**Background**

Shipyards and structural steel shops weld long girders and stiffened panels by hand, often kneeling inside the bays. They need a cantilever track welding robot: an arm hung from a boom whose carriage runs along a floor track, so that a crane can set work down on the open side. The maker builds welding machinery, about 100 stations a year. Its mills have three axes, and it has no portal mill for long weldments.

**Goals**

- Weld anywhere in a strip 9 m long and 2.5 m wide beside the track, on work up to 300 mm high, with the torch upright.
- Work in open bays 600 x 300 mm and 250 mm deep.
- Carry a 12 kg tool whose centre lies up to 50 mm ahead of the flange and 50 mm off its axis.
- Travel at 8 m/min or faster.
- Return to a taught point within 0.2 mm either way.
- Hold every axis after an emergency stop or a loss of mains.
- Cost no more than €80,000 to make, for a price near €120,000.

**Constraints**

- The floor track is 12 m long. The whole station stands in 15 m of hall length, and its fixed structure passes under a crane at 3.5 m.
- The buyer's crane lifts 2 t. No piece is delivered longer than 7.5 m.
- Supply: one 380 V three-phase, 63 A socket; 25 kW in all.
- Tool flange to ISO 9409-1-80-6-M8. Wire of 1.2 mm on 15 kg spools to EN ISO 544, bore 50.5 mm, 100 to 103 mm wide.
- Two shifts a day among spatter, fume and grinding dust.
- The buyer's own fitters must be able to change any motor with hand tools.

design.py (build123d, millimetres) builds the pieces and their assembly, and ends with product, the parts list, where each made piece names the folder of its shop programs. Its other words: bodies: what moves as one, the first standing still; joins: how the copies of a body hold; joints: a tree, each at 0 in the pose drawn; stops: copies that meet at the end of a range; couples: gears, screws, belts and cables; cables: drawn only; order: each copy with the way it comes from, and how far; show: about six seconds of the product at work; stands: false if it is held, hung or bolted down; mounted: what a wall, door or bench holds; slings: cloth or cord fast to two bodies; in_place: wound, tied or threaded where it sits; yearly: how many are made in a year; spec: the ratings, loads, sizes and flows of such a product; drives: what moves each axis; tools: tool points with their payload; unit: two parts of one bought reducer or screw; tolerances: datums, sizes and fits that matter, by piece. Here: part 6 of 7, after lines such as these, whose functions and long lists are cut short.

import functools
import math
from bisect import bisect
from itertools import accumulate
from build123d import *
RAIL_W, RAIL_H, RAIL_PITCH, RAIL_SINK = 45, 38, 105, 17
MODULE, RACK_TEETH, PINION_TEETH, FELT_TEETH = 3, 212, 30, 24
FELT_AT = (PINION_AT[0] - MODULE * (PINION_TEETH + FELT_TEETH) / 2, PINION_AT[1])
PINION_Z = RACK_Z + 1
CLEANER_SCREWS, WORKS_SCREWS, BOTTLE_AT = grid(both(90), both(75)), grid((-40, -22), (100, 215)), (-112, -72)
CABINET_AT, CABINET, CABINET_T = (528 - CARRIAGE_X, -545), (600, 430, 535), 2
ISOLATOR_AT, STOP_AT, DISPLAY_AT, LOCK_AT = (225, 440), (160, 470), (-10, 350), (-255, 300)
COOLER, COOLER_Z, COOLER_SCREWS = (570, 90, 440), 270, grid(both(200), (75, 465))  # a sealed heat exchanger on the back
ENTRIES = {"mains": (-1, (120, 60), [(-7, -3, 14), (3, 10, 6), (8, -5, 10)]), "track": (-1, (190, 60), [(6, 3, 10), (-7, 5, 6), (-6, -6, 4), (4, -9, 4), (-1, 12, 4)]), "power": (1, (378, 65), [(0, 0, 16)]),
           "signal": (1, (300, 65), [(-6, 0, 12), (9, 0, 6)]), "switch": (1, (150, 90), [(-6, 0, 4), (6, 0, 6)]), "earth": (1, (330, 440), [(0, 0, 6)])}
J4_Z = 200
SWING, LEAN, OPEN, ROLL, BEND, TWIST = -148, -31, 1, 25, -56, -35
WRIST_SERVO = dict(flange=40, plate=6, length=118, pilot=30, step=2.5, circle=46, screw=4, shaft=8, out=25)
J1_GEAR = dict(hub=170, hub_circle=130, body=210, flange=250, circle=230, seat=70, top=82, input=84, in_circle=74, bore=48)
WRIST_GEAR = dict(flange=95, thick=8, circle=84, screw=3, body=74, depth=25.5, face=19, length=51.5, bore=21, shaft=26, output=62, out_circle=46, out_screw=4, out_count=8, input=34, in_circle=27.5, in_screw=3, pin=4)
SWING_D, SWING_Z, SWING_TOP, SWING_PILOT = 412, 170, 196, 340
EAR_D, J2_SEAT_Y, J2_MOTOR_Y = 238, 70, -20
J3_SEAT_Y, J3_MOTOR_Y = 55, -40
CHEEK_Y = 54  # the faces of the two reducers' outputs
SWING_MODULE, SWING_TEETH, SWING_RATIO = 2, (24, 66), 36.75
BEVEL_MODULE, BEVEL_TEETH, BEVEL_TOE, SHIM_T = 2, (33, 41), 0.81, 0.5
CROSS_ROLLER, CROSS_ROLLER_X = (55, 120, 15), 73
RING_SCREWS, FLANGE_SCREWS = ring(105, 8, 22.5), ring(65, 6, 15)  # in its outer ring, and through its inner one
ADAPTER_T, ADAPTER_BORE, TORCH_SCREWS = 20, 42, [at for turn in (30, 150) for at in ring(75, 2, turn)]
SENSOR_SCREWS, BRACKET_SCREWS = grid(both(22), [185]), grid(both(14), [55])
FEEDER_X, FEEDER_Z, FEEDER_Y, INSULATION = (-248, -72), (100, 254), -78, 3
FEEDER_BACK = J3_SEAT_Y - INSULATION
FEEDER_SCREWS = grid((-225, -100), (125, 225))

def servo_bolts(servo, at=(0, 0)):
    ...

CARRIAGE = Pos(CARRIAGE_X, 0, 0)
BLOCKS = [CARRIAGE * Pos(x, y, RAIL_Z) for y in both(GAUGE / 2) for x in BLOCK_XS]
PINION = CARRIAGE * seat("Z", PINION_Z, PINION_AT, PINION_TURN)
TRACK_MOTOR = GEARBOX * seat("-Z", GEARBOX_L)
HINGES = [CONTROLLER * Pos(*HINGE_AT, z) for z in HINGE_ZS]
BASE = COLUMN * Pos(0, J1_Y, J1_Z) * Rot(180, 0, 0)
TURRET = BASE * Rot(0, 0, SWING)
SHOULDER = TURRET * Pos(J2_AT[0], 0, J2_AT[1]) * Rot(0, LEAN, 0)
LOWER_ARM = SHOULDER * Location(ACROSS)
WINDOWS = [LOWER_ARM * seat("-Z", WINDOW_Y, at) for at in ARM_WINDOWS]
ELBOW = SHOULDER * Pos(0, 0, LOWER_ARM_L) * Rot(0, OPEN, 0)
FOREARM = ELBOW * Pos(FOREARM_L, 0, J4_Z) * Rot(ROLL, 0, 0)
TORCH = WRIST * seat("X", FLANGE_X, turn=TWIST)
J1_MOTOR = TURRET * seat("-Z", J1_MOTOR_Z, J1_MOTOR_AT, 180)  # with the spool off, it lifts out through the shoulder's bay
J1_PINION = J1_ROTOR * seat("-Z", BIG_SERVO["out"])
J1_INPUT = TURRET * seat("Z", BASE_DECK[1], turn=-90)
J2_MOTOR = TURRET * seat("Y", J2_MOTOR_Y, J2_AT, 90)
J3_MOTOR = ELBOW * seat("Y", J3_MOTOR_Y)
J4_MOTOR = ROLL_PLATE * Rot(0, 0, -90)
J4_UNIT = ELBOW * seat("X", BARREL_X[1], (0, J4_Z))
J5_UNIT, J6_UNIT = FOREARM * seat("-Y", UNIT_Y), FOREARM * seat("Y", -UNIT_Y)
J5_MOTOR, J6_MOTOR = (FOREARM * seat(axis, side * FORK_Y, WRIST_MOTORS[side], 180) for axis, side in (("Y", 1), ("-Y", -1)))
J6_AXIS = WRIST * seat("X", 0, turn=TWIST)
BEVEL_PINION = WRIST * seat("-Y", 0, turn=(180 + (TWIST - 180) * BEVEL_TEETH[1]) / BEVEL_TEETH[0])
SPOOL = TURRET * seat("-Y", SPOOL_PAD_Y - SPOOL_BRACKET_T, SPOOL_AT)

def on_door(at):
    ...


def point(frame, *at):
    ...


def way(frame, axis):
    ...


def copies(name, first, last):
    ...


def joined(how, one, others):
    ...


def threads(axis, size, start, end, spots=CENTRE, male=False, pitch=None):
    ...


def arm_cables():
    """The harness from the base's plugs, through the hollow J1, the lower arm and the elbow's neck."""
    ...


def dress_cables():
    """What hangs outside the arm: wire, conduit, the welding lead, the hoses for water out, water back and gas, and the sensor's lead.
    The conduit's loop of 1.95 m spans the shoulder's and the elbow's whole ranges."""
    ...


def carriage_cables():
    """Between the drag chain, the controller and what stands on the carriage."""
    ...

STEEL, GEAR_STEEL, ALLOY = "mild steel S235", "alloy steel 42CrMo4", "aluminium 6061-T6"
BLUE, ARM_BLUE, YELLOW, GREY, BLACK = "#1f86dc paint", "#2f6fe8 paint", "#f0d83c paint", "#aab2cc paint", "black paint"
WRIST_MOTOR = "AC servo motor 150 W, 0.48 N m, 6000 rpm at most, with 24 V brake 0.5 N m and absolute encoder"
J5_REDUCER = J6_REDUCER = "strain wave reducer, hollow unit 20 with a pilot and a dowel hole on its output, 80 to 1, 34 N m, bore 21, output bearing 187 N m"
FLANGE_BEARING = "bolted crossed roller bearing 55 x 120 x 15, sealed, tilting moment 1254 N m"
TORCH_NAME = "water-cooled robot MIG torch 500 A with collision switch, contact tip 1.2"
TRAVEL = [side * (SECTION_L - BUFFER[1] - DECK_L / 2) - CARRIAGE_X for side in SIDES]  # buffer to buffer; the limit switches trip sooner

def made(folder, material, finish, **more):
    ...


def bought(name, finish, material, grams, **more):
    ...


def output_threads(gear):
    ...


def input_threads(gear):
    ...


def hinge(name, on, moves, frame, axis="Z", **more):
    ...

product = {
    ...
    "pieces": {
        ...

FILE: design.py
        "Roll motor pulley": bought("timing pulley HTD 3M, 50 teeth, bore 14", "aluminium", "aluminium", 55, threads=threads("X", 3, 12, 7, [(0, -9)])),
        "Hub set screw, thread lock": {"bought": "ISO4026 M3x5"},
        "Roll motor mount": made("roll_motor_mount", ALLOY, ARM_BLUE),
        "Roll motor plate": made("roll_motor_plate", STEEL, "zinc steel"),
        "Roll motor screw": {"bought": "ISO4762 M5x12"},
        "Slot washer": {"bought": "ISO7089 M5"},
        "Slot screw": {"bought": "ISO4762 M5x16"},
        "Belt cover": made("belt_cover", STEEL, ARM_BLUE),
        "Belt cover screw": {"bought": "ISO7380 M4x8"},
        "Mount screw": {"bought": "ISO4762 M5x80"},
        "Roll belt": bought("timing belt HTD 3M, 3 mm pitch, 9 wide, 447 long", "black rubber", "rubber", 9, flexible=True),
        "Barrel cap": made("barrel_cap", STEEL, ARM_BLUE),
        "Barrel grommet": bought("cable grommet 40 x 3", "black rubber", "rubber EPDM", 8),
        "Roll hub": made("roll_hub", "aluminium 7075-T6", ARM_BLUE),
        "Diamond pin": bought("diamond locating pin 6 x 16, hardened, press-in shank", "steel", "steel", 3),
        "Roll dowel": {"bought": "ISO2338 6x16"},
        "Roll hub screw": {"bought": "ISO4762 M6x20"},
        "Roll liner": made("roll_liner", ALLOY, "aluminium"),
        "Forearm": made("forearm", "aluminium A356", ARM_BLUE),
        "Root screw": {"bought": "ISO4762 M6x25"},
        "Cable guide": made("cable_guide", "PA12", "black plastic"),
        "Guide screw": {"bought": "ISO7380 M4x10"},
        "Wrist housing": made("wrist_housing", ALLOY, ARM_BLUE),
        "Wrist liner": made("wrist_liner", "steel C45", "bright steel"),
        "Pinion bearing outer ring": bought("thin section bearing 70 x 90 x 10, sealed, 12 kN", "ground steel", "bearing steel", 75),
        "Pinion bearing inner ring": bought("thin section bearing 70 x 90 x 10, sealed, 12 kN", "ground steel", "bearing steel", 60),
        "Wrist plug, thread sealant": {"bought": "ISO4026 M6x6"},
        "Bend reducer housing": bought(J5_REDUCER, "grey steel", "alloy steel", 938),
        "Bend reducer output": bought(J5_REDUCER, "bright steel", "bearing steel", 276, threads=output_threads(WRIST_GEAR)),
        "Bend reducer input": bought(J5_REDUCER, "bright steel", "alloy steel", 120, threads=input_threads(WRIST_GEAR)),
        "Wrist dowel": {"bought": "ISO2338 4x10"},  # class h8
        "M3 screw": {"bought": "ISO4762 M3x14"},
        "Cheek screw, thread lock": {"bought": "ISO4762 M4x30"},
        "Bend pulley": bought("timing pulley HTD 3M, 48 teeth, bore 21, recess 34", "aluminium", "aluminium", 32),
        "Twist pulley": bought("timing pulley HTD 3M, 44 teeth, bore 21, recess 34", "aluminium", "aluminium", 26),
        "M3 pulley screw, thread lock": {"bought": "ISO4762 M3x14"},
        "Twist reducer housing": bought(J6_REDUCER, "grey steel", "alloy steel", 938),
        "Twist reducer output": bought(J6_REDUCER, "bright steel", "bearing steel", 276, threads=output_threads(WRIST_GEAR)),
        "Twist reducer input": bought(J6_REDUCER, "bright steel", "alloy steel", 120, threads=input_threads(WRIST_GEAR)),

        "Pinion shim": bought("laminated shim 30 x 60 x 0.5", "bright steel", "steel", 8),
        "Bevel pinion": bought("bevel gear module 2, 33 teeth, hardened and lapped", "bright steel", "alloy steel", 440),
        "Bevel screw, thread lock": {"bought": "ISO4762 M4x16"},
        "Bevel wheel": bought("bevel gear module 2, 41 teeth, hardened and lapped, bore 46", "bright steel", "alloy steel", 930, threads=threads("Z", 5, CROSS_ROLLER_X - SHIM_T, CROSS_ROLLER_X - SHIM_T - 12, FLANGE_SCREWS)),
        "Wrist seal": bought("rotary shaft seal 50 x 58 x 4, NBR", "black rubber", "rubber NBR", 5),
        "Wheel shim": bought("laminated shim 56 x 76 x 0.5", "bright steel", "steel", 8),
        "Flange bearing outer ring": bought(FLANGE_BEARING, "ground steel", "bearing steel", 620),
        "Flange bearing inner ring": bought(FLANGE_BEARING, "ground steel", "bearing steel", 380),
        "Flange screw, thread lock": {"bought": "ISO4762 M5x30"},
        "Bend motor": bought(WRIST_MOTOR, BLACK, "aluminium and steel", 562, threads=threads("Z", 4, 0, -6, servo_bolts(WRIST_SERVO)[::2])),
        "Bend rotor": bought(WRIST_MOTOR, "bright steel", "steel", 188),
        "Wrist motor plate": made("wrist_motor_plate", STEEL, "zinc steel"),
        "Bend motor pulley": bought("timing pulley HTD 3M, 32 teeth, bore 8", "aluminium", "aluminium", 30, threads=threads("X", 3, 9, 4, [(0, -9)])),
        "Twist motor pulley": bought("timing pulley HTD 3M, 44 teeth, bore 8", "aluminium", "aluminium", 48, threads=threads("X", 3, 9, 4, [(0, -9)])),
        "Bend belt": bought("timing belt HTD 3M, 3 mm pitch, 9 wide, 651 long", "black rubber", "rubber", 12, flexible=True),
        "Wrist cover": made("wrist_cover", "aluminium A356", ARM_BLUE),
        "Cover screw": {"bought": "ISO4762 M4x30"},
        "Twist motor": bought(WRIST_MOTOR, BLACK, "aluminium and steel", 562, threads=threads("Z", 4, 0, -6, servo_bolts(WRIST_SERVO)[::2])),
        "Twist rotor": bought(WRIST_MOTOR, "bright steel", "steel", 188),
        "Twist belt": bought("timing belt HTD 3M, 3 mm pitch, 9 wide, 663 long", "black rubber", "rubber", 14, flexible=True),
        "Base bolt": {"bought": "ISO4762 M16x55"},
        "Base dowel": {"bought": "ISO2338 12x30"},
        "Lead clip": bought("cable clamp 12, rubber-lined, stud M6", "zinc steel", "steel", 20, threads=threads("Z", 6, 0, -6, male=True)),
        "Torch flange": made("torch_flange", "steel C45", "blackened steel"),
        "Tool dowel": {"bought": "ISO2338 8x16"},
        "Torch adapter": bought("insulating torch adapter for ISO 9409-1-80-6-M8, with threaded inserts", "#d8d4c8 plastic", "phenolic laminate", 190, threads=threads("Z", 5, ADAPTER_T, ADAPTER_T - 12, TORCH_SCREWS)),
        "Adapter screw": {"bought": "ISO4762 M8x16"},
        "Sensor screw": {"bought": "ISO4762 M5x16"},
        "Collision mount": bought(TORCH_NAME, "white aluminium", "aluminium", 900, threads=threads("Y", 5, 46, 34, BRACKET_SCREWS)),
        "Torch body": bought(TORCH_NAME, "dark grey plastic", "PA6-GF30", 350),
        "Torch nut": bought(TORCH_NAME, "nickel", "brass", 200),
        "Torch neck": bought(TORCH_NAME, "#d8c8a0 brass", "brass", 450),
        "Gas nozzle": bought(TORCH_NAME, "copper", "copper", 110),
        "Seam sensor": bought("laser seam sensor with camera, 24 V 10 W", BLACK, "aluminium", 750, threads=threads("Y", 5, 52, 64, SENSOR_SCREWS)),
        "Sensor bracket": made("sensor_bracket", ALLOY, "aluminium"),
        "Wire feeder": bought("wire feeder, four rolls, 42 V 90 W, with encoder and gas valve", "dark grey paint", "steel", 4800, threads=threads("Y", 6, FEEDER_BACK, FEEDER_BACK - 14, FEEDER_SCREWS) + threads("X", 24, FEEDER_X[1], FEEDER_X[1] - 14, [(0, J4_Z)], pitch=1.5) + threads("X", 12, FEEDER_X[0], FEEDER_X[0] + 15, [(-45, sum(FEEDER_Z) / 2)])),
        "Feed rolls": bought("wire feeder, four rolls, 42 V 90 W, with encoder and gas valve", "bright steel", "steel", 300),
        "Torch connector": bought("wire feeder, four rolls, 42 V 90 W, with encoder and gas valve", "brass", "brass", 300, threads=threads("X", 24, FEEDER_X[1], FEEDER_X[1] - 12, [(0, J4_Z)], True, 1.5)),
        "Feeder bracket": made("feeder_bracket", STEEL, BLACK),
        "Feeder insulator": bought("insulating plate 3 for a wire feeder", "brown plastic", "phenolic laminate", 105),
        "Feeder bush": bought("insulating shoulder bush M6", "white plastic", "PA6-GF30", 1),
        "Feeder screw, thread lock": {"bought": "ISO4762 M6x20"},
        "Conduit coupling": bought("insulating conduit quick coupling M12", "red plastic", "PA6-GF30", 20, threads=threads("Z", 12, 0, -12, male=True)),
        "Hose clamp": bought("hose clamp 36, rubber-lined, stud M8", "zinc steel", "steel", 60, threads=threads("Z", 8, 0, -8, male=True)),
        "Spool bracket": made("spool_bracket", STEEL, BLACK),
        "Spool guard": bought("spool guard for 270 and 300 spools", "clear", "PC", 450),
        "Spool guard screw": {"bought": "ISO7380 M4x8"},
        "Spool spindle": made("spool_spindle", ALLOY, "black anodised"),
        "Coupling nut": {"bought": "ISO4035 M12"},
        "Bracket screw, thread lock": {"bought": "ISO4762 M10x20", "finish": "zinc steel"},
        "Spool": bought("spool D270 with 15 kg of 1.2 mm welding wire", "#3a3a46 plastic", "ABS", 700),
        "Wire coil": bought("spool D270 with 15 kg of 1.2 mm welding wire", "copper", "steel", 15000),
        "Drag washer": bought("felt washer 50 x 72 x 2.5", "grey felt", "felt", 3),
        "Spool cap": made("spool_cap", ALLOY, "black anodised"),
        "Spool screw, thread lock": {"bought": "ISO4762 M10x35", "finish": "zinc steel"},
        "Cleaner body": bought("torch cleaner with wire cutter, reamer and spray, 24 V, 6 bar", BLACK, "steel", 9000, threads=threads("Y", 6, -55, -43, WORKS_SCREWS)),
        "Cleaner works": bought("torch cleaner with wire cutter, reamer and spray, 24 V, 6 bar", "aluminium", "aluminium", 4000, threads=threads("Z", 24, 170, 184, [BOTTLE_AT], pitch=3)),
        "Spray bottle": bought("bottle of anti-spatter fluid, 250 ml, neck 24 x 3", "white plastic", "HDPE", 280, threads=threads("Z", 24, 170, 182, [BOTTLE_AT], True, 3)),
        "Water cooler": bought("pulsed MIG welder 380 V 500 A 20 kW with water cooler", BLACK, "steel", 22000),
        "Welder case": bought("pulsed MIG welder 380 V 500 A 20 kW with water cooler", "#1c3c9c paint", "steel", 46000),
        "Welder ends": bought("pulsed MIG welder 380 V 500 A 20 kW with water cooler", "black plastic", "ABS", 6000),
        "Welder screw, thread lock": {"bought": "ISO4762 M8x16"},
        "Cabinet floor": made("cabinet_floor", "steel DC01", GREY),
        "Cabinet skid": made("cabinet_skid", STEEL, BLACK),
        "Cabinet back": made("cabinet_back", "steel DC01", GREY),
        "Cabinet shell": made("cabinet_shell", "steel DC01", GREY),
        "Door frame": made("door_frame", "steel DC01", GREY),
        "Hinge pin": bought("weld-on lift-off hinge 12 x 80", GREY, "steel", 30),
        "Cabinet handle": bought("weld-on bow handle 140", "zinc steel", "steel", 165),
        "Panel bush": bought("weld-on threaded bush M6 x 20", "copper", "steel", 13, threads=threads("Z", 6, 20, 0)),
        "Cabinet panel": made("cabinet_panel", STEEL, "zinc steel"),
        "M6 button screw, thread lock": {"bought": "ISO7380 M6x10"},
        "Large drive": bought("servo drive 380 V 2 kW, 28 A peak, with safe torque off", "dark grey plastic", "aluminium", 2700),
        "Small drive": bought("servo drive 380 V 400 W, 9 A peak, with safe torque off", "dark grey plastic", "aluminium", 1200),
        "Motion computer": bought("motion computer with safety unit and I/O, 24 V 40 W", "grey paint", "aluminium", 2200),
        "Power supply": bought("power supply 380 V to 24 V 10 A, fused", "aluminium", "aluminium", 1000),
        "Motor terminals": bought("terminal block, 36 poles 400 V 24 A", "grey plastic", "PA6", 300),
        "Circuit breaker": bought("circuit breaker, three poles 400 V 20 A, curve C", "white plastic", "PA6", 350),
        "Contactor": bought("contactor, four poles 400 V 25 A, with mirror contact, coil 24 V", "grey plastic", "PA6", 450),
        "Brake board": made("brake_board", "FR4", "green"),
        "Heat exchanger": bought("air-to-air heat exchanger 30 W/K, IP54, with its gasket and two fans 24 V 20 W", "dark grey paint", "aluminium", 8500, threads=threads("Y", 6, CABINET[1], CABINET[1] + 12, COOLER_SCREWS)),
        "Exchanger screw, thread lock": {"bought": "ISO4762 M6x12"},
        **{f"{name.capitalize()} entry": bought(f"split cable entry 40 x 2, IP65, for cables of {', '.join(str(d) for y, z, d in cables)}", "black rubber", "rubber EPDM", 18) for name, (side, at, cables) in ENTRIES.items()},
        "Door gasket": bought("hollow door gasket 10 x 23.5, self-adhesive, 2.2 m", "black rubber", "rubber EPDM", 240),
        "Cabinet door": made("cabinet_door", "steel DC01", GREY),
        "Door cable clamp": bought("weld-on cable clamp 32, rubber-lined", "zinc steel", "steel", 35),
        "Hinge eye": bought("weld-on lift-off hinge 12 x 80", GREY, "steel", 25),
        "Isolator plate": bought("isolator, three poles 400 V 32 A, door mounted", "#e8b830 plastic", "PA6", 40, threads=threads("Z", 22, 0, -12, male=True, pitch=1)),
        "Isolator knob": bought("isolator, three poles 400 V 32 A, door mounted", "#901818 plastic", "PA6", 20),
        "Stop button": bought("emergency stop button 22 mm, two break contacts", "red plastic", "PA6", 30, threads=threads("Z", 22, 0, -12, male=True, pitch=1)),
        "Lock case": bought("cabinet lock with handle and tongue", "chrome", "zinc", 110, threads=threads("Z", 22, 0, -12, male=True, pitch=1)),
        "Lock handle": bought("cabinet lock with handle and tongue", "chrome", "zinc", 80, threads=threads("Z", 6, -26, -16)),
        "Isolator block": bought("isolator, three poles 400 V 32 A, door mounted", "grey plastic", "PA6", 180, threads=threads("Z", 22, -2, -14, pitch=1)),
        "Stop contacts": bought("emergency stop button 22 mm, two break contacts", "grey plastic", "PA6", 40, threads=threads("Z", 22, -2, -14, pitch=1)),
        "Lock nut": bought("panel nut M22 x 1", "zinc steel", "steel", 12, threads=threads("Z", 22, -2, -8, pitch=1)),
        "Lock tongue": bought("cabinet lock with handle and tongue", "zinc steel", "steel", 20),
        "Display": bought("status display 24 V, panel mounted", "black plastic", "ABS", 60),
        "Cabinet screw": {"bought": "ISO4762 M8x35"},
        "Cable clamp": bought("strain relief cable clamp, seven ways", "black plastic", "PA6", 60),
        "Clamp screw": {"bought": "ISO4762 M6x25"},
        "Drag chain": bought("drag chain 46 x 130, radius 175, 6.25 m, with end brackets", "black plastic", "PA6-GF30", 13500),
        "Right pleated cover": bought("pleated way cover 198 x 120, spark-resistant fabric, 11.3 m drawn out", "black fabric", "fabric", 9000),
        "Left pleated cover": bought("pleated way cover 198 x 120, spark-resistant fabric, 11.3 m drawn out", "black fabric", "fabric", 9000),
        "Skirt": made("skirt", "steel DC01", YELLOW),
        "Workpiece": bought("ship girder, tacked, 3300 x 330 x 260", "#4a3c38 steel", "steel", 190000, prop=True),
        "Work clamp": bought("welding work clamp 600 A, screw type", "brass", "brass", 600),
        "Hose plug": bought("hose plug, quick coupling DN 7.2, 16 bar", "brass", "brass", 110),
        "Stand foot": made("stand_foot", STEEL, BLUE),
        "Stand post": made("stand_post", STEEL, BLUE),
        "Stand panel": made("stand_panel", STEEL, BLUE),
        "Supply box": bought("supply box IP54 with lockable isolator 400 V 63 A, breakers 50 A and 25 A, and the welder's contactor", "grey paint", "steel", 9000),
        "Stop box": bought("control station IP65 with emergency stop, start button, mode key and guard socket, two channels, 24 V", "#e8b830 plastic", "PC", 700),
        "Pendant holder": bought("pendant holder", "black plastic", "ABS", 300),
        "Stand screw, nylon patch": {"bought": "ISO7380 M6x10"},
        "Teach pendant": bought("teach pendant 24 V 8 W with emergency stop and three-position enabling switch", "dark grey plastic", "ABS", 1100),
        "Mains plug": bought("CEE plug, five poles, 400 V 63 A, with cord grip", "red plastic", "PA6", 900),
    },
    "bodies": {
        "frame": ["Bottom flange-1"],
        "carriage": ["Deck-1", "Earth stud-2", "Long girder-1", "Long girder-2", *copies("Cross girder", 1, 3), "Bearer-1", "Bearer-2", "Carriage end-1", "Carriage end-2", "Carriage side-1", "Carriage side-2",
            "Drive seat-1", "Shelf-1", "Shelf gusset-1", "Shelf gusset-2", *copies("Rail block", 1, 6), *copies("Block screw", 1, 24), *copies("Deck cap", 1, 24), "Felt axle-1", "Track gearbox-1", "Motor plate-1",
            *copies("Gearbox screw", 1, 4), *copies("Motor screw", 1, 4), "Track motor-1", *copies("Plate screw", 1, 4), *copies("Plate washer", 1, 4), "Plate dowel-1", "Plate dowel-2",
            "Cable clamp-2", "Clamp screw-3", "Clamp screw-4", "Limit switch-1", "Limit switch-2", *copies("Switch screw", 1, 4), "Lubricator-1", "M6 screw, thread lock-1",
            "M6 screw, thread lock-2", *copies("M6 screw, thread lock", 3, 6), "Chain post-1", "M8 screw, thread lock-1", "M8 screw, thread lock-2", *copies("M8 screw, thread lock", 13, 16),
            "Column foot-1", "Column back-1", "Column side-1", "Column port side-1", "Column diaphragm-1", "Column diaphragm-2", "Column front-1", "Column cap-1", "Cleaner arm-1", "Cleaner plate-1",
            *copies("Foot bolt", 1, 12), "Boom top-1", *copies("Eye bush", 1, 4), "Boom side-1", "Boom port side-1", *copies("Boom diaphragm", 1, 4), "Boom nose-1", "Boom tail-1", "Boom root-1",
            "Arm pad-1", "Boom floor-1", "Tail floor-1", *copies("Eye bolt", 1, 4), *copies("Column bolt", 1, 12), "Column port ring-1", "Column hose ring-1", "Boom port ring-1", "Swing reducer hub-1",
            "Arm base-1", "Connector plate-1", "Base dowel-1", "Base dowel-2", "Robot plug-1", "Robot plug-2", *copies("M4 button screw, thread lock", 1, 8), *copies("M4 button screw, thread lock", 21, 46),
            *copies("Board standoff", 1, 9), "Battery board-1", *copies("Board screw", 1, 9), *copies("M5 short screw, thread lock", 1, 6), *copies("Hub screw", 1, 8), "Swing liner-1",
            *copies("M4 screw, thread lock", 1, 3), *(f"{name.capitalize()} entry-1" for name in ENTRIES), *copies("Base bolt", 1, 4), "Cleaner body-1", "Cleaner works-1", "Spray bottle-1", "Water cooler-1", "Welder case-1",
            "Welder ends-1", *copies("Welder screw, thread lock", 1, 4), "Cabinet floor-1", "Cabinet skid-1", "Cabinet skid-2", "Cabinet back-1", "Cabinet shell-1", "Door frame-1", "Hinge pin-1",
            "Hinge pin-2", "Cabinet handle-1", "Cabinet handle-2", *copies("Panel bush", 1, 4), "Cabinet panel-1", *copies("M6 button screw, thread lock", 1, 4), *copies("M6 button screw, thread lock", 8, 17),
            *copies("M6 button screw, thread lock", 26, 35), *copies("Large drive", 1, 4), *copies("Small drive", 1, 3), "Motion computer-1", "Power supply-1", "Motor terminals-1", "Circuit breaker-1",
            "Contactor-1", "Contactor-2", "Brake board-1", "Heat exchanger-1", *copies("Exchanger screw, thread lock", 1, 4), *copies("Cabinet screw", 1, 4), "Skirt-1", "Skirt-2"],
        "felt pinion": ["Felt pinion-1"],
        "track pinion": ["Gearbox output-1", "Track pinion-1", "Pinion set screw, thread lock-1"],
        "track rotor": ["Gearbox input-1", "Track rotor-1"],
        "turret": ["Swing plate-1", *copies("Motor screw", 5, 8), *copies("M8 screw, thread lock", 3, 6), *copies("M8 screw, thread lock", 10, 12), "Liner seal-1", "Stop pin-1", "Stop buffer-1",
            "Grease outlet plug-1", "Grease nipple-1", "Grease nipple-3", "Swing reducer case-1", *copies("M10 screw", 1, 12), "Swing motor-1", "Shoulder-1", "Harness bush-1", *copies("Shoulder screw", 1, 12),
            "Shoulder reducer case-1", *copies("M10 long screw", 1, 12), "Shoulder motor-1", "Conduit coupling-2", "Spool bracket-1", "Spool guard-1", *copies("Spool guard screw", 1, 3),
            "Spool spindle-1", "Coupling nut-1", *copies("Bracket screw, thread lock", 1, 4), "Drag washer-1", "Spool cap-1", "Spool screw, thread lock-1", "Hose clamp-1"],
        "swing input": ["Swing reducer input-1", "Swing gear-1", *copies("M6 gear screw, thread lock", 1, 6)],
        "swing rotor": ["Swing rotor-1", "Swing pinion-1", "Swing set screw, thread lock-1"],
        "lower arm": ["Shoulder reducer output-1", *copies("M4 button screw, thread lock", 9, 16), *copies("Hub screw", 9, 18), *copies("M10 long screw", 13, 20), "Lower arm-1", "Window cover-1",
            "Window cover-2", "Grease plug-1", "Grease plug-2", "Elbow reducer output-1", "Loom bush-1", "Loom bush-2", "Hose clamp-2", "Hose clamp-3"],
        "shoulder rotor": ["Shoulder reducer input-1", "Shoulder rotor-1", "Input screw, thread lock-1"],
        "elbow": ["Elbow-1", *copies("Motor screw", 9, 12), *copies("Feeder screw, thread lock", 1, 4), *copies("Feeder bush", 1, 4), "Feeder insulator-1", *copies("M8 screw, thread lock", 7, 9), *copies("M5 short screw, thread lock", 7, 10), "Neck bush-1",
            "Neck bush-2", "Grease nipple-4", "Elbow reducer case-1", *copies("M6 long screw", 1, 12), "Elbow motor-1", "Roll reducer housing-1", *copies("Roll unit screw", 1, 12), "Roll motor-1", "Roll motor mount-1",
            "Roll motor plate-1", *copies("Slot washer", 1, 4), *copies("Slot screw", 1, 4), "Belt cover-1", *copies("Belt cover screw", 1, 4),
            *copies("Roll motor screw", 1, 4), *copies("Mount screw", 1, 4), "Roll belt-1", "Barrel cap-1", "Barrel grommet-1", "Wire feeder-1", "Feed rolls-1", "Torch connector-1", "Feeder bracket-1",
            "Conduit coupling-1"],
        "elbow rotor": ["Elbow reducer input-1", "Input screw, thread lock-2", "Elbow rotor-1"],
        "forearm": ["Roll reducer output-1", "Roll hub-1", "Roll dowel-1", "Diamond pin-1", "Diamond pin-2", *copies("Roll hub screw", 1, 12), "Roll liner-1", "Forearm-1", *copies("Root screw", 1, 8), "Cable guide-1",
            *copies("Guide screw", 1, 4), *copies("M4 button screw, thread lock", 17, 20), *copies("M4 screw, thread lock", 4, 7), "Bend reducer housing-1", "Twist reducer housing-1", *copies("M3 screw", 1, 24),
            "Bend motor-1", "Twist motor-1", "Wrist motor plate-1", "Wrist motor plate-2", "Bend belt-1", "Twist belt-1", "Wrist cover-1", "Wrist cover-2", *copies("Cover screw", 1, 12), "Lead clip-1"],
        "roll input": ["Roll reducer input-1", "Roll pulley-1", *copies("M4 pulley screw, thread lock", 1, 6)],
        "roll rotor": ["Roll rotor-1", "Roll motor pulley-1", "Hub set screw, thread lock-1"],
        "wrist": ["Wrist housing-1", "Wrist liner-1", "Pinion bearing outer ring-1", "Grease nipple-2", *copies("Wrist plug, thread sealant", 1, 8), "Bend reducer output-1", "Wrist dowel-1",
            *copies("Cheek screw, thread lock", 1, 7), "Flange bearing outer ring-1", *copies("M5 screw", 1, 8)],
        "bend input": ["Bend reducer input-1", "Bend pulley-1", *copies("M3 pulley screw, thread lock", 1, 6)],
        "torch": ["Flange bearing inner ring-1", "Bevel wheel-1", "Wrist seal-1", "Wheel shim-1", "Torch flange-1", *copies("Flange screw, thread lock", 1, 6), "Tool dowel-1", "Torch adapter-1",
            *copies("Adapter screw", 1, 6), *copies("M5 screw", 9, 12), *copies("Sensor screw", 1, 4), "Collision mount-1", "Torch body-1", "Torch nut-1", "Torch neck-1", "Gas nozzle-1", "Seam sensor-1", "Sensor bracket-1"],
        "bevel pinion": ["Twist reducer output-1", "Wrist dowel-2", "Pinion shim-1", "Bevel pinion-1", *copies("Bevel screw, thread lock", 1, 8), "Pinion bearing inner ring-1"],
        "twist input": ["Twist reducer input-1", "Twist pulley-1", *copies("M3 pulley screw, thread lock", 7, 12)],
        "bend rotor": ["Bend rotor-1", "Hub set screw, thread lock-2", "Bend motor pulley-1"],
        "twist rotor": ["Twist rotor-1", "Hub set screw, thread lock-3", "Twist motor pulley-1"],
        "spool": ["Spool-1", "Wire coil-1"],
        "door": ["Cabinet door-1", "Door gasket-1", "Earth stud-3", "Door cable clamp-1", "Hinge eye-1", "Hinge eye-2", "Isolator plate-1", "Isolator knob-1", "Stop button-1", "Lock case-1", "Isolator block-1",
            "Stop contacts-1", "Lock nut-1", "Display-1"],
        "lock": ["Lock handle-1", "M6 button screw, thread lock-5", "Lock tongue-1"],
    },
    # The feeder is one bought unit: its rolls turn on the pins that are pressed in
    "joins": [  # welds are MAG fillets; the cabinet's run all round
        *joined("weld", "Beam web-1", ["Bottom flange-1", "Top flange-1", *copies("Beam rib", 1, 10), *copies("Cross member", 1, 5)]),
        *joined("weld", "Beam web-2", ["Bottom flange-2", "Top flange-2", *copies("Beam rib", 11, 20), *copies("Cross member", 1, 5)]),
        *joined("weld", "Beam web-3", ["Bottom flange-3", "Top flange-3", *copies("Beam rib", 21, 30), *copies("Cross member", 6, 10)]),
        *joined("weld", "Beam web-4", ["Bottom flange-4", "Top flange-4", *copies("Beam rib", 31, 40), *copies("Cross member", 6, 10)]),
        *joined("weld", "Bottom flange-1", copies("Beam rib", 1, 10)),
        *joined("weld", "Bottom flange-2", copies("Beam rib", 11, 20)),
        *joined("weld", "Bottom flange-3", copies("Beam rib", 21, 30)),
        *joined("weld", "Bottom flange-4", copies("Beam rib", 31, 40)),
        *joined("weld", "Top flange-1", [*copies("Beam rib", 1, 10), "Rail seat-1", "Rail edge-1"]),
        *joined("weld", "Top flange-2", [*copies("Beam rib", 11, 20), "Rail seat-2", "Rail edge-2"]),
        *joined("weld", "Top flange-3", [*copies("Beam rib", 21, 30), "Rail seat-3", "Rail edge-3"]),
        *joined("weld", "Top flange-4", [*copies("Beam rib", 31, 40), "Rail seat-4", "Rail edge-4"]),
        *joined("weld", "Joint plate-1", ["Bottom flange-1", "Beam web-1", "Top flange-1"]),
        *joined("weld", "Joint plate-2", ["Bottom flange-1", "Beam web-1", "Top flange-1"]),
        *joined("weld", "Joint plate-3", ["Bottom flange-2", "Beam web-2", "Top flange-2"]),
        *joined("weld", "Joint plate-4", ["Bottom flange-2", "Beam web-2", "Top flange-2"]),
        ["Rack seat-1", "Top flange-2", "weld"],
        *([f"Chain trough-{k}", member, "weld"] for k in (1, 2) for member in copies("Cross member", 1, 5)),
        *([f"Glide bar-{k}", f"Chain trough-{k}", "weld"] for k in (1, 2)),
        *joined("weld", "Joint plate-5", ["Bottom flange-3", "Beam web-3", "Top flange-3"]),
        *joined("weld", "Joint plate-6", ["Bottom flange-3", "Beam web-3", "Top flange-3"]),
        *joined("weld", "Joint plate-7", ["Bottom flange-4", "Beam web-4", "Top flange-4"]),
        *joined("weld", "Joint plate-8", ["Bottom flange-4", "Beam web-4", "Top flange-4"]),
        ["Rack seat-2", "Top flange-4", "weld"],
        *([f"Chain trough-{k}", member, "weld"] for k in (3, 4) for member in copies("Cross member", 6, 10)),
        *([f"Short glide bar-{k}", f"Chain trough-{k + 2}", "weld"] for k in (1, 2)),
        *joined("weld", "Anchor plate-1", ["Chain trough-3", "Chain trough-4"]),
        ["Joint dowel-1", "Joint plate-4", "press"],
        ["Joint dowel-2", "Joint plate-1", "press"],
        ["Anchor plate-1", "Earth stud-1", "weld"],
        ["Limit flag-1", "Cross member-5", "weld"],
        ["Limit flag-2", "Cross member-6", "weld"],
        *joined("weld", "Nose side-1", ["Joint plate-2", "Nose top-1", "Nose end-1"]),
        *joined("weld", "Nose side-2", ["Joint plate-2", "Nose top-1", "Nose end-1"]),
        *joined("weld", "Nose side-3", ["Joint plate-3", "Nose top-2", "Nose end-2"]),
        *joined("weld", "Nose side-4", ["Joint plate-3", "Nose top-2", "Nose end-2"]),
        *joined("weld", "Nose side-5", ["Joint plate-8", "Nose top-3", "Nose end-3"]),
        *joined("weld", "Nose side-6", ["Joint plate-8", "Nose top-3", "Nose end-3"]),
        *joined("weld", "Nose side-7", ["Joint plate-5", "Nose top-4", "Nose end-4"]),
        *joined("weld", "Nose side-8", ["Joint plate-5", "Nose top-4", "Nose end-4"]),
        *joined("weld", "Deck-1", ["Long girder-1", "Long girder-2", *copies("Cross girder", 1, 3), "Carriage end-1", "Carriage end-2", "Carriage side-1", "Carriage side-2", "Shelf-1"]),
        *joined("weld", "Long girder-1", [*copies("Cross girder", 1, 3), "Bearer-1"]),
        *joined("weld", "Long girder-2", [*copies("Cross girder", 1, 3), "Bearer-2"]),
        *joined("weld", "Carriage end-1", ["Bearer-1", "Bearer-2", "Carriage side-1", "Carriage side-2"]),
        *joined("weld", "Carriage end-2", ["Bearer-1", "Bearer-2", "Carriage side-1", "Carriage side-2"]),
        *joined("weld", "Drive seat-1", ["Bearer-1", "Carriage end-2"]),
        *joined("press", "Drive seat-1", ["Plate dowel-1", "Plate dowel-2"]),
        *joined("press", "Deck-1", copies("Deck cap", 1, 24)),
        *joined("weld", "Shelf gusset-1", ["Carriage side-1", "Shelf-1"]),
        *joined("weld", "Shelf gusset-2", ["Carriage side-1", "Shelf-1"]),
        *joined("weld", "Column side-1", ["Column foot-1", "Column back-1", "Column diaphragm-1", "Column diaphragm-2", "Column front-1", "Column cap-1"]),
        *joined("weld", "Column port side-1", ["Column foot-1", "Column back-1", "Column diaphragm-1", "Column diaphragm-2", "Column front-1", "Column cap-1"]),
        *joined("weld", "Column back-1", ["Column foot-1", "Column diaphragm-1", "Column diaphragm-2", "Column cap-1"]),
        *joined("weld", "Column front-1", ["Column foot-1", "Column cap-1"]),
        ["Cleaner arm-1", "Column front-1", "weld"],
        ["Cleaner arm-1", "Cleaner plate-1", "weld"],
        *joined("weld", "Boom side-1", ["Boom top-1", *copies("Boom diaphragm", 1, 4), "Boom nose-1", "Boom tail-1", "Boom root-1", "Arm pad-1", "Boom floor-1", "Tail floor-1"]),
        *joined("weld", "Boom port side-1", ["Boom top-1", *copies("Boom diaphragm", 1, 4), "Boom nose-1", "Boom tail-1", "Boom root-1", "Arm pad-1", "Boom floor-1", "Tail floor-1"]),
        *joined("weld", "Boom top-1", [*copies("Boom diaphragm", 1, 4), "Boom nose-1", "Boom tail-1"]),
        *joined("weld", "Boom top-1", copies("Eye bush", 1, 4)),
        *joined("weld", "Boom floor-1", ["Boom root-1", "Arm pad-1"]),
        ["Tail floor-1", "Boom root-1", "weld"],
        ["Boom nose-1", "Arm pad-1", "weld"],
        ["Boom tail-1", "Tail floor-1", "weld"],
        *joined("press", "Swing plate-1", ["Liner seal-1", "Stop pin-1"]),
        ["Stop buffer-1", "Stop pin-1", "press"],
        ["Harness bush-1", "Shoulder-1", "press"],
        *joined("press", "Elbow-1", ["Neck bush-1", "Neck bush-2"]),
        *joined("press", "Lower arm-1", ["Loom bush-1", "Loom bush-2"]),
        *joined("press", "Arm pad-1", ["Base dowel-1", "Base dowel-2"]),
        *joined("press", "Roll hub-1", ["Roll liner-1", "Roll dowel-1", "Diamond pin-1", "Diamond pin-2"]),
        *joined("press", "Wrist housing-1", ["Wrist liner-1", "Pinion bearing outer ring-1"]),
        ["Wrist dowel-1", "Wrist housing-1", "press"],
        ["Wrist dowel-2", "Bevel pinion-1", "press"],
        ["Pinion bearing inner ring-1", "Bevel pinion-1", "press"],
        ["Wrist seal-1", "Bevel wheel-1", "press"],
        ["Tool dowel-1", "Torch flange-1", "press"],
        ["Feed rolls-1", "Wire feeder-1", "press"],
        *joined("weld", "Cabinet back-1", copies("Panel bush", 1, 4)),
        *joined("weld", "Cabinet floor-1", ["Cabinet skid-1", "Cabinet skid-2", "Cabinet back-1", "Cabinet shell-1"]),
        *joined("weld", "Cabinet shell-1", ["Cabinet back-1", "Door frame-1"]),
        ["Door frame-1", "Cabinet floor-1", "weld"],
        ["Door gasket-1", "Cabinet door-1", "glue"],
        *joined("weld", "Cabinet door-1", ["Hinge eye-1", "Hinge eye-2", "Earth stud-3", "Door cable clamp-1"]),
        ["Cabinet floor-1", "Earth stud-2", "weld"],
        *joined("weld", "Cabinet shell-1", ["Hinge pin-1", "Hinge pin-2", "Cabinet handle-1", "Cabinet handle-2"]),
        ["Display-1", "Cabinet door-1", "snap"],
        ["Work clamp-1", "Workpiece-1", "clamp"],
        *joined("weld", "Stand post-1", ["Stand foot-1", "Stand panel-1"]),
        ["Teach pendant-1", "Pendant holder-1", "rests"],
    ],
    "joints": [
        {"name": "track", "type": "slide", "on": "frame", "moves": "carriage", "at": point(BLOCKS[1], 0, 0, RAIL_H), "axis": [1, 0, 0], "range": TRAVEL},
        hinge("swing", "carriage", "turret", BASE * Pos(0, 0, SWING_Z), range=[-170 - SWING, 170 - SWING]),
        hinge("shoulder", "turret", "lower arm", SHOULDER * Pos(0, J2_SEAT_Y, 0), "Y", range=[-60 - LEAN, 85 - LEAN]),
        hinge("elbow", "lower arm", "elbow", ELBOW * Pos(0, J3_SEAT_Y, 0), "Y", range=[-170 - OPEN, 70 - OPEN]),
        hinge("roll", "elbow", "forearm", J4_UNIT, range=[-180 - ROLL, 180 - ROLL]),
        hinge("bend", "forearm", "wrist", FOREARM, "Y", range=[-150 - BEND, 150 - BEND]),
        hinge("twist", "wrist", "torch", J6_AXIS * Pos(0, 0, CROSS_ROLLER_X), range=[-180, 180]),
        hinge("track pinion", "carriage", "track pinion", PINION),
        hinge("track rotor", "carriage", "track rotor", TRACK_MOTOR, "-Z"),
        hinge("felt pinion", "carriage", "felt pinion", CARRIAGE * Pos(*FELT_AT, PINION_Z + 15)),
        hinge("swing input", "turret", "swing input", J1_INPUT * Pos(0, 0, J1_GEAR["seat"])),
        hinge("swing rotor", "turret", "swing rotor", J1_MOTOR, "-Z"),
        hinge("shoulder rotor", "turret", "shoulder rotor", J2_MOTOR),
        hinge("elbow rotor", "elbow", "elbow rotor", J3_MOTOR),
        hinge("roll input", "elbow", "roll input", J4_UNIT),
        hinge("roll rotor", "elbow", "roll rotor", J4_MOTOR),
        hinge("bend input", "forearm", "bend input", J5_UNIT, "-Z"),
        hinge("bend rotor", "forearm", "bend rotor", J5_MOTOR),
        hinge("bevel pinion", "wrist", "bevel pinion", BEVEL_PINION * Pos(0, 0, CHEEK_Y - 3)),
        hinge("twist input", "forearm", "twist input", J6_UNIT, "-Z"),
        hinge("twist rotor", "forearm", "twist rotor", J6_MOTOR),
        hinge("spool", "turret", "spool", SPOOL * Pos(0, 0, 50), holds_by=["Drag washer-1", "Spool-1"]),
        hinge("door", "carriage", "door", HINGES[0], range=[0, 175], after={"lock": 90}, holds_by="hand"),
        hinge("lock", "door", "lock", on_door(LOCK_AT), range=[0, 90], holds_by="hand"),
    ],
    "stops": [
        {"joint": "track", "at": TRAVEL[0], "between": ["Carriage end-2", "End buffer-3"]},
        {"joint": "track", "at": TRAVEL[1], "between": ["Carriage end-1", "End buffer-1"]},
    ],
    "couples": [
        {"follows": "track pinion", "drive": "track", "ratio": 360 / (math.pi * MODULE * PINION_TEETH), "between": ["Track pinion-1", "Rack-3"]},  # it runs on all the racks in turn
        {"follows": "track rotor", "drive": "track pinion", "ratio": 40, "between": ["Gearbox input-1", "Gearbox output-1"], "unit": True},
        {"follows": "felt pinion", "drive": "track pinion", "ratio": -PINION_TEETH / FELT_TEETH, "between": ["Felt pinion-1", "Track pinion-1"]},
        {"follows": "swing input", "drive": "swing", "ratio": -SWING_RATIO, "between": ["Swing reducer input-1", "Swing reducer case-1"], "unit": True},
        {"follows": "swing rotor", "drive": "swing input", "ratio": -SWING_TEETH[1] / SWING_TEETH[0], "between": ["Swing pinion-1", "Swing gear-1"]},
        {"follows": "shoulder rotor", "drive": "shoulder", "ratio": 121, "between": ["Shoulder reducer input-1", "Shoulder reducer output-1"], "unit": True},
        {"follows": "elbow rotor", "drive": "elbow", "ratio": -105, "between": ["Elbow reducer input-1", "Elbow reducer output-1"], "unit": True},
        {"follows": "roll input", "drive": "roll", "ratio": -50, "between": ["Roll reducer input-1", "Roll reducer output-1"], "unit": True},
        {"follows": "roll rotor", "drive": "roll input", "between": ["Roll motor pulley-1", "Roll pulley-1"], "belt": "Roll belt-1"},
        {"follows": "bend input", "drive": "bend", "ratio": -80, "between": ["Bend reducer input-1", "Bend reducer output-1"], "unit": True},
        {"follows": "bend rotor", "drive": "bend input", "between": ["Bend motor pulley-1", "Bend pulley-1"], "belt": "Bend belt-1"},
        {"follows": "bevel pinion", "drive": "twist", "ratio": -BEVEL_TEETH[1] / BEVEL_TEETH[0], "between": ["Bevel pinion-1", "Bevel wheel-1"]},
        {"follows": "twist input", "drive": "bevel pinion", "ratio": -80, "between": ["Twist reducer input-1", "Twist reducer output-1"], "unit": True},
        {"follows": "twist rotor", "drive": "twist input", "between": ["Twist motor pulley-1", "Twist pulley-1"], "belt": "Twist belt-1"},
    ],
    "drives": [
        {"joint": "track", "by": ["Track motor-1", "Track rotor-1"], "rated": 5100, "peak": 10000, "speed": 135, "brake": True},
        {"joint": "swing", "by": ["Swing motor-1", "Swing rotor-1"], "rated": 900, "peak": 2250, "speed": 150, "brake": True},
        {"joint": "shoulder", "by": ["Shoulder motor-1", "Shoulder rotor-1"], "rated": 1100, "peak": 2750, "speed": 150, "brake": True},
        {"joint": "elbow", "by": ["Elbow motor-1", "Elbow rotor-1"], "rated": 410, "peak": 1020, "speed": 150, "brake": True},
        {"joint": "roll", "by": ["Roll motor-1", "Roll rotor-1"], "rated": 70, "peak": 200, "speed": 435, "brake": True},
        {"joint": "bend", "by": ["Bend motor-1", "Bend rotor-1"], "rated": 34, "peak": 72, "speed": 290, "brake": True},
        {"joint": "twist", "by": ["Twist motor-1", "Twist rotor-1"], "rated": 31, "peak": 90, "speed": 360, "brake": True, "with": "bend"},
    ],
    # The payload is the bare flange's rating; torch and sensor take 3 kg of it.
    "tools": [{"on": "Torch flange-1", "at": point(TORCH, 0, 0, 0), "payload_kg": 12}],
    "slings": [[name, "frame", "carriage"] for name in ["Drag chain-1", *copies("Right pleated cover", 1, 2), *copies("Left pleated cover", 1, 2)]],
    # Earth: from the plug through the supply box to a stud on the bed, through the drag chain to the cabinet's stud, and on to the door and the arm's base.
    # Arc: 120 mm2 from the welder up the column and outside the arm to the feeder, with a plug at each end; on by the torch cable and the wire; back by the work clamp and
    #   the drag chain, 120 mm2. Spool, conduit couplings, feeder and torch are insulated from the arm.
    # Gas: from its hose plug through the drag chain, the welder and the boom to the feeder's valve. Water: from the cooler to the feeder and back;
    #   both go on to the torch in its cable. Air, 6 bar: through the drag chain to the cleaner. Oil: from the lubricator to the felt pinion and the six rail blocks.
    # Rails: 380 V three-phase from one 63 A plug to the supply box, whose isolator cuts everything. From there through the drag chain: by a 50 A breaker and a contactor to the welder
    #   (4 x 10 mm2), and by a 25 A breaker to the cabinet's isolator (4 x 4 mm2); from there through a 20 A breaker and two contactors in series to the seven drives, and from
    #   that breaker to the fused supply of 24 V, 10 A. The welder gives 500 A to the torch, and 42 V, 4 A to the feeder.
    # Track, swing, shoulder and elbow motors: large drives 1 to 4 (28 A peak), leads 4 x 1.5 + 2 x 0.5 mm2. Roll, bend and twist motors: small drives 1 to 3
    #   (9 A peak), leads 4 x 0.5 + 2 x 0.25 mm2. The arm's six go by the motor terminals, the power cable and the base's first plug.
    # Brakes: 24 V, 0.9 A at most each, through the fourth poles of both contactors to the brake board: a fuse and a switch for each, which the safety unit reads back.
    #   The track's has a lead of its own, the arm's are in the motors' leads.
    # Encoders: 5 V from the motion computer, by the signal cable and the base's second plug; the battery board keeps their counts.
    # Seam sensor and feeder: by the signal cable. Limit switches, lubricator, welder, torch cleaner and display: 24 V I/O of the computer. Heat exchanger: the 24 V supply.
    # Stops: the buttons on the door, the stand and the pendant, the enabling switch and the site's guard each give two channels to the computer's safety unit, the stand's by a
    #   cable through the drag chain. It takes the drives' torque off and opens the welder's contactor and its own two, which sets the brakes.
    "cables": [*carriage_cables(), *arm_cables(), *dress_cables()],
    # Belts are slipped over their pulleys and then tensioned, and the chain is laid in its trough
    "order": [
        {"group": "right section", "steps": [
            {"put": ["Bottom flange-1", "Bottom flange-2"]},
            {"put": ["Beam web-1", "Beam web-2"], "from": [0, 0, 1], "travel": 50},
            {"put": copies("Cross member", 1, 5), "from": [0, 0, 1], "travel": 200},
            {"put": ["Top flange-1", "Top flange-2"], "from": [0, 0, 1], "travel": 50},
            {"put": copies("Beam rib", 1, 10), "from": [0, -1, 0], "travel": 110},
            {"put": copies("Beam rib", 11, 20), "from": [0, 1, 0], "travel": 110},
            {"put": ["Joint plate-2", "Joint plate-3"], "from": [1, 0, 0], "travel": 50},
            {"put": ["Joint plate-1", "Joint plate-4"], "from": [-1, 0, 0], "travel": 50},
            {"put": ["Rail seat-1", "Rail seat-2", "Rack seat-1", "Chain trough-1", "Chain trough-2", "Limit flag-1"], "from": [0, 0, 1], "travel": 120},
            {"put": ["Rail edge-1", "Rail edge-2"], "from": [0, 0, 1], "travel": 40},
            {"put": ["Glide bar-1", "Glide bar-2"], "from": [0, 0, 1], "travel": 80},
            {"put": copies("Nose side", 1, 4), "from": [1, 0, 0], "travel": 50},
            {"put": ["Nose top-1", "Nose top-2"], "from": [0, 0, 1], "travel": 40},
            {"put": ["Nose end-1", "Nose end-2"], "from": [1, 0, 0], "travel": 40},
            {"group": "right feet", "steps": [
                {"put": copies("Levelling foot", 1, 10)},
                {"put": copies("Foot nut", 1, 10), "from": [0, 0, 1], "travel": 60},
            ]},
            {"put": ["@right feet"], "from": [0, 0, -1], "travel": 50},
            {"put": copies("Foot lock nut", 1, 5), "path": [[0, 0, 30], [0, -100, 0]]},
            {"put": copies("Foot lock nut", 6, 10), "path": [[0, 0, 30], [0, 100, 0]]},
        ]},
        {"group": "left section", "steps": [
            {"put": ["Bottom flange-3", "Bottom flange-4"]},
            {"put": ["Beam web-3", "Beam web-4"], "from": [0, 0, 1], "travel": 50},
            {"put": copies("Cross member", 6, 10), "from": [0, 0, 1], "travel": 200},
            {"put": ["Top flange-3", "Top flange-4"], "from": [0, 0, 1], "travel": 50},
            {"put": copies("Beam rib", 21, 30), "from": [0, -1, 0], "travel": 110},
            {"put": copies("Beam rib", 31, 40), "from": [0, 1, 0], "travel": 110},
            {"put": ["Joint plate-6", "Joint plate-7"], "from": [1, 0, 0], "travel": 50},
            {"put": ["Joint plate-5", "Joint plate-8"], "from": [-1, 0, 0], "travel": 50},
            {"put": ["Rail seat-3", "Rail seat-4", "Rack seat-2", "Chain trough-3", "Chain trough-4", "Limit flag-2"], "from": [0, 0, 1], "travel": 120},
            {"put": ["Rail edge-3", "Rail edge-4"], "from": [0, 0, 1], "travel": 40},
            {"put": ["Anchor plate-1"], "from": [0, 0, 1], "travel": 110},
            {"put": ["Earth stud-1"], "from": [0, 0, 1], "travel": 110},
            {"put": ["Short glide bar-1", "Short glide bar-2"], "from": [0, 0, 1], "travel": 80},
            {"put": copies("Nose side", 5, 8), "from": [-1, 0, 0], "travel": 50},
            {"put": ["Nose top-3", "Nose top-4"], "from": [0, 0, 1], "travel": 40},
            {"put": ["Nose end-3", "Nose end-4"], "from": [-1, 0, 0], "travel": 40},
            {"group": "left feet", "steps": [
                {"put": copies("Levelling foot", 11, 20)},
                {"put": copies("Foot nut", 11, 20), "from": [0, 0, 1], "travel": 60},
            ]},
            {"put": ["@left feet"], "from": [0, 0, -1], "travel": 50},
            {"put": copies("Foot lock nut", 11, 15), "path": [[0, 0, 30], [0, -100, 0]]},
            {"put": copies("Foot lock nut", 16, 20), "path": [[0, 0, 30], [0, 100, 0]]},
        ]},
        {"put": ["@right section"]},
        {"put": ["Joint dowel-1", "Joint dowel-2"], "from": [-1, 0, 0], "travel": 40},
        {"put": ["@left section"], "from": [-1, 0, 0], "travel": 100},
        {"put": copies("Joint bolt", 1, 3), "path": [[-75, 0, 0], [0, 100, 0]]},
        {"put": copies("Joint bolt", 7, 9), "path": [[-75, 0, 0], [0, -100, 0]]},
        {"put": [*copies("Joint bolt", 4, 6), *copies("Joint bolt", 10, 12)], "path": [[-75, 0, 0], [0, 0, 300]]},
        {"put": copies("Joint nut", 1, 3), "path": [[30, 0, 0], [0, 100, 0]]},
        {"put": copies("Joint nut", 7, 9), "path": [[30, 0, 0], [0, -100, 0]]},
        {"put": [*copies("Joint nut", 4, 6), *copies("Joint nut", 10, 12)], "path": [[30, 0, 0], [0, 0, 300]]},
        {"put": ["Rail-3", "Rail-4"], "from": [0, 0, 1], "travel": 60},
        {"put": ["Rail-1", "Rail-2", "Rail-5", "Rail-6"], "from": [0, 0, 1], "travel": 60},
        {"put": copies("Rail screw", 1, 228), "from": [0, 0, 1], "travel": 51},
        {"put": ["Rack-1", "Rack-3", "Rack-5"], "from": [0, 0, 1], "travel": 60},
        {"put": ["Rack-2", "Rack-4", "End rack-1", "End rack-2"], "from": [0, 0, 1], "travel": 60},
        {"put": copies("Rack screw", 1, 48), "from": [0, 0, 1], "travel": 47},
        {"put": copies("Rail block", 1, 6), "from": [1, 0, 0], "travel": 6000},

        {"group": "carriage", "steps": [
            {"put": ["Deck-1"]},
            {"put": ["Long girder-1", "Long girder-2"], "from": [0, 0, -1], "travel": 100},
            {"put": copies("Cross girder", 1, 3), "from": [0, 0, -1], "travel": 100},
            {"put": ["Bearer-1", "Bearer-2"], "from": [0, 0, -1], "travel": 50},
            {"put": ["Carriage end-1", "Carriage end-2"], "from": [0, 0, -1], "travel": 140},
            {"put": ["Carriage side-1", "Carriage side-2"], "from": [0, 0, -1], "travel": 100},
            {"put": ["Drive seat-1"], "from": [0, 0, -1], "travel": 50},
            {"put": ["Shelf-1"], "from": [0, 1, 0], "travel": 40},
            {"put": ["Shelf gusset-1", "Shelf gusset-2"], "from": [0, 0, -1], "travel": 60},
            {"group": "felt pinion", "steps": [
                {"put": ["Felt axle-1", "Felt pinion-1"]},
            ]},
            {"put": ["@felt pinion"], "from": [0, 0, -1], "travel": 30},
        ]},
        {"put": ["@carriage"], "from": [0, 0, 1], "travel": 150},
        {"put": copies("Block screw", 1, 24), "from": [0, 0, 1], "travel": 170},
        {"put": copies("Deck cap", 1, 24), "from": [0, 0, 1], "travel": 15},
        {"group": "stop posts", "steps": [
            {"put": copies("Stop post", 1, 4)},
            {"put": ["End buffer-1", "End buffer-2"], "from": [-1, 0, 0], "travel": 30},
            {"put": ["End buffer-3", "End buffer-4"], "from": [1, 0, 0], "travel": 30},
        ]},
        {"put": ["@stop posts"], "from": [0, 0, 1], "travel": 380},
        {"put": copies("Post bolt", 1, 4), "from": [1, 0, 0], "travel": 110},
        {"put": copies("Post bolt", 5, 8), "from": [-1, 0, 0], "travel": 110},
        {"put": copies("Joint nut", 13, 16), "from": [-1, 0, 0], "travel": 35},
        {"put": copies("Joint nut", 17, 20), "from": [1, 0, 0], "travel": 35},
        {"group": "track drive", "steps": [
            {"put": ["Track gearbox-1", "Gearbox output-1", "Gearbox input-1"]},
            {"put": ["Motor plate-1"], "from": [0, 0, -1], "travel": 125},
            {"put": copies("Gearbox screw", 1, 4), "from": [0, 0, -1], "travel": 44},
            {"put": ["Track pinion-1"], "from": [0, 0, -1], "travel": 80},
            {"put": ["Pinion set screw, thread lock-1"], "from": way(PINION, "Y"), "travel": 22},
            {"put": ["Track motor-1", "Track rotor-1"], "from": [0, 0, 1], "travel": 70},
            {"put": copies("Motor screw", 1, 4), "from": [0, 0, 1], "travel": 37},
        ]},
        {"put": ["@track drive"], "from": [0, 0, 1], "travel": 230},
        {"put": copies("Plate washer", 1, 4), "from": [0, 0, 1], "travel": 120},
        {"put": copies("Plate screw", 1, 4), "from": [0, 0, 1], "travel": 56},
        {"put": ["Plate dowel-1", "Plate dowel-2"], "from": [0, 0, 1], "travel": 45},
        {"put": ["Limit switch-1"], "from": [1, 0, 0], "travel": 40},
        {"put": ["Limit switch-2"], "from": [-1, 0, 0], "travel": 40},
        {"put": ["Switch screw-1", "Switch screw-2"], "from": [1, 0, 0], "travel": 49},
        {"put": ["Switch screw-3", "Switch screw-4"], "from": [-1, 0, 0], "travel": 49},
        {"put": ["Lubricator-1"], "from": [0, 0, 1], "travel": 40},
        {"put": ["M6 screw, thread lock-1", "M6 screw, thread lock-2"], "from": [0, 0, 1], "travel": 26},
        {"put": ["Chain post-1"], "from": [0, 0, 1], "travel": 40},
        {"put": ["M8 screw, thread lock-1", "M8 screw, thread lock-2"], "from": [0, 0, 1], "travel": 32},
        {"group": "column", "steps": [
            {"put": ["Column foot-1"]},
            {"put": ["Column back-1"], "from": [0, 0, 1], "travel": 50},
            {"put": ["Column side-1", "Column port side-1"], "from": [0, 0, 1], "travel": 50},
            {"put": ["Column diaphragm-1", "Column diaphragm-2"], "from": [0, -1, 0], "travel": 520},
            {"put": ["Column front-1"], "from": [0, -1, 0], "travel": 220},
            {"put": ["Column cap-1"], "from": [0, 0, 1], "travel": 50},
            {"put": ["Cleaner arm-1"], "from": [0, -1, 0], "travel": 50},
            {"put": ["Cleaner plate-1"], "from": [0, 0, 1], "travel": 30},
        ]},
        {"put": ["@column"], "from": [0, 0, 1], "travel": 60},
        {"put": copies("Foot bolt", 1, 12), "from": [0, 0, 1], "travel": 69},
        {"group": "boom", "steps": [
            {"put": ["Boom top-1"]},
            {"put": copies("Eye bush", 1, 4), "from": [0, 0, -1], "travel": 30},
            {"put": ["Boom side-1", "Boom port side-1"], "from": [0, 0, -1], "travel": 50},
            {"put": copies("Boom diaphragm", 1, 4), "from": [0, 0, -1], "travel": 470},
            {"put": ["Boom nose-1", "Boom tail-1"], "from": [0, 0, -1], "travel": 50},
            {"put": ["Boom root-1", "Arm pad-1"], "from": [0, 0, -1], "travel": 50},
            {"put": ["Boom floor-1", "Tail floor-1"], "from": [0, 0, -1], "travel": 60},
            {"put": copies("Eye bolt", 1, 4), "from": [0, 0, 1], "travel": 40},
        ]},
        {"put": ["@boom"], "from": [0, 0, 1], "travel": 60},
        {"put": [*copies("Column bolt", 1, 4), "Column bolt-9", "Column bolt-10"], "path": [[0, 0, -55], [-250, 0, 0]]},
        {"put": [*copies("Column bolt", 5, 8), "Column bolt-11", "Column bolt-12"], "path": [[0, 0, -55], [250, 0, 0]]},
        {"put": ["Column port ring-1"], "from": [-1, 0, 0], "travel": 30},
        {"put": ["Column hose ring-1"], "from": [0, 1, 0], "travel": 30},
        {"put": ["Boom port ring-1"], "from": [-1, 0, 0], "travel": 30},
        {"group": "arm", "steps": [
            {"group": "swing plate", "steps": [
                {"put": ["Swing plate-1"]},
                {"put": ["Liner seal-1"], "from": way(TURRET, "-Z"), "travel": 60},
                {"put": ["Stop pin-1"], "from": way(TURRET, "-Z"), "travel": 40},
                {"put": ["Stop buffer-1"], "from": way(TURRET, "-Z"), "travel": 30},
                {"put": ["Grease outlet plug-1"], "from": [0, 0, -1], "travel": 18},
                {"put": ["Grease nipple-1"], "from": way(TURRET, "Z"), "travel": 20},
            ]},
            {"put": ["Swing reducer hub-1", "Swing reducer case-1", "Swing reducer input-1"]},
            {"put": ["Swing gear-1"], "from": way(BASE, "Z"), "travel": 30},
            {"put": copies("M6 gear screw, thread lock", 1, 6), "from": [0, 0, -1], "travel": 30},
            {"put": ["@swing plate"], "from": way(BASE, "Z"), "travel": 70},
            {"put": copies("M10 screw", 1, 12), "from": [0, 0, 1], "travel": 49},
            {"group": "swing motor", "steps": [
                {"put": ["Swing motor-1", "Swing rotor-1"]},
                {"put": ["Swing pinion-1"], "from": way(J1_MOTOR, "Z"), "travel": 60},
                {"put": ["Swing set screw, thread lock-1"], "from": way(J1_PINION, "Y"), "travel": 18},
            ]},
            {"put": ["@swing motor"], "from": way(BASE, "Z"), "travel": 70},
            {"put": copies("Motor screw", 5, 8), "from": [0, 0, -1], "travel": 37},
            {"put": ["Shoulder-1"], "from": way(BASE, "Z"), "travel": 280},
            {"put": ["Harness bush-1"], "from": way(TURRET, "Y"), "travel": 80},
            {"put": ["Grease nipple-3"], "from": way(TURRET, "-Y"), "travel": 20},
            {"put": copies("Shoulder screw", 1, 12), "from": [0, 0, 1], "travel": 44},
            {"group": "base", "steps": [
                {"put": ["Arm base-1"]},
                {"group": "connector plate", "steps": [
                    {"put": ["Connector plate-1"]},
                    {"put": ["Robot plug-1", "Robot plug-2"], "from": way(BASE, "-X"), "travel": 30},
                    {"put": copies("M4 button screw, thread lock", 1, 8), "from": [-1, 0, 0], "travel": 16},
                    {"put": copies("Board standoff", 1, 4), "from": way(BASE, "X"), "travel": 15},
                    {"put": ["Battery board-1"], "from": way(BASE, "X"), "travel": 15},
                    {"put": copies("Board screw", 1, 4), "from": [1, 0, 0], "travel": 13},
                ]},
                {"put": ["@connector plate"], "from": way(BASE, "-X"), "travel": 50},
                {"put": copies("M5 short screw, thread lock", 1, 6), "from": [-1, 0, 0], "travel": 21},
            ]},
            {"put": ["@base"], "from": way(BASE, "-Z"), "travel": 90},
            {"put": copies("Hub screw", 1, 8), "from": [0, 0, 1], "travel": 61},
            {"put": ["Swing liner-1"], "from": way(BASE, "-Z"), "travel": 250},
            {"put": copies("M4 screw, thread lock", 1, 3), "from": [0, 0, 1], "travel": 20},
            {"put": ["Shoulder reducer case-1", "Shoulder reducer output-1", "Shoulder reducer input-1"], "from": way(TURRET, "Y"), "travel": 100},
            {"put": copies("M10 long screw", 1, 12), "from": way(TURRET, "Y"), "travel": 54},
            {"put": ["Shoulder motor-1", "Shoulder rotor-1"], "from": way(TURRET, "-Y"), "travel": 200},
            {"put": copies("M8 screw, thread lock", 3, 6), "from": way(J2_MOTOR, "-Z"), "travel": 32},
            {"put": ["Input screw, thread lock-1"], "from": way(J2_MOTOR, "Z"), "travel": 70},
            {"group": "lower arm", "steps": [
                {"put": ["Lower arm-1"]},
                {"put": ["Window cover-1", "Window cover-2"], "from": way(TURRET, "-Y"), "travel": 20},
                {"put": copies("M4 button screw, thread lock", 9, 16), "from": way(WINDOWS[0], "Z"), "travel": 16},
                {"put": ["Grease plug-1", "Grease plug-2"], "from": way(LOWER_ARM, "Z"), "travel": 24},
                {"put": ["Loom bush-1", "Loom bush-2"], "from": way(LOWER_ARM, "Z"), "travel": 30},
            ]},
            {"put": ["@lower arm"], "from": way(TURRET, "Y"), "travel": 50},
            {"put": copies("Hub screw", 9, 18), "from": way(LOWER_ARM, "Z"), "travel": 61},
            {"group": "elbow", "steps": [
                {"put": ["Elbow-1"]},
                {"put": ["Neck bush-1"], "from": way(ELBOW, "Y"), "travel": 30},
                {"put": ["Neck bush-2"], "from": way(ELBOW, "-Y"), "travel": 30},
                {"put": ["Grease nipple-4"], "from": way(ELBOW, "-X"), "travel": 20},
                {"put": ["Elbow reducer case-1", "Elbow reducer output-1", "Elbow reducer input-1"], "from": way(ELBOW, "Y"), "travel": 100},
                {"put": copies("M6 long screw", 1, 12), "from": way(ELBOW, "Y"), "travel": 40},
                {"put": ["Elbow motor-1", "Elbow rotor-1"], "from": way(ELBOW, "-Y"), "travel": 70},
                {"put": copies("Motor screw", 9, 12), "from": way(J3_MOTOR, "-Z"), "travel": 37},
                {"put": ["Input screw, thread lock-2"], "from": way(J3_MOTOR, "Z"), "travel": 70},
                {"group": "roll reducer", "steps": [
                    {"put": ["Roll reducer housing-1", "Roll reducer output-1", "Roll reducer input-1"]},
                    {"put": ["Roll pulley-1"], "from": way(ELBOW, "-X"), "travel": 20},
                    {"put": copies("M4 pulley screw, thread lock", 1, 6), "from": way(ELBOW, "-X"), "travel": 22},
                ]},
                {"put": ["Roll belt-1"], "in_place": "threaded"},
                {"put": ["@roll reducer"], "from": way(ELBOW, "X"), "travel": 80},
                {"put": copies("Roll unit screw", 1, 12), "from": way(J4_UNIT, "Z"), "travel": 35},
                {"put": ["Roll motor mount-1"], "from": way(ELBOW, "-Y"), "travel": 80},
                {"put": copies("Mount screw", 1, 4), "from": way(ELBOW, "-Y"), "travel": 89},
                {"group": "roll motor", "steps": [
                    {"put": ["Roll motor-1", "Roll rotor-1"]},
                    {"put": ["Roll motor plate-1"], "from": way(J4_MOTOR, "Z"), "travel": 40},
                    {"put": copies("Roll motor screw", 1, 4), "from": way(J4_MOTOR, "-Z"), "travel": 25},
                    {"put": ["Roll motor pulley-1"], "from": way(J4_MOTOR, "Z"), "travel": 30},
                    {"put": ["Hub set screw, thread lock-1"], "from": way(J4_MOTOR, "X"), "travel": 12},
                ]},
                {"put": ["@roll motor"], "path": [way(ELBOW, (-30, 0, 0)), way(ELBOW, (0, -80, 0))]},
                {"put": copies("Slot washer", 1, 4), "from": way(ELBOW, "-X"), "travel": 10},
                {"put": copies("Slot screw", 1, 4), "from": way(ELBOW, "-X"), "travel": 25},
                {"put": ["Belt cover-1"], "from": way(ELBOW, "X"), "travel": 20},
                {"put": copies("Belt cover screw", 1, 4), "from": way(ELBOW, "X"), "travel": 16},
                {"put": ["Barrel cap-1"], "from": way(ELBOW, "-X"), "travel": 20},
                {"put": ["Barrel grommet-1"], "from": way(ELBOW, "-X"), "travel": 20},
                {"put": copies("M5 short screw, thread lock", 7, 10), "from": way(ELBOW, "-X"), "travel": 21},
            ]},
            {"put": ["@elbow"], "from": way(ELBOW, "-Y"), "travel": 50},
            {"put": copies("M10 long screw", 13, 20), "from": way(LOWER_ARM, "Z"), "travel": 54},
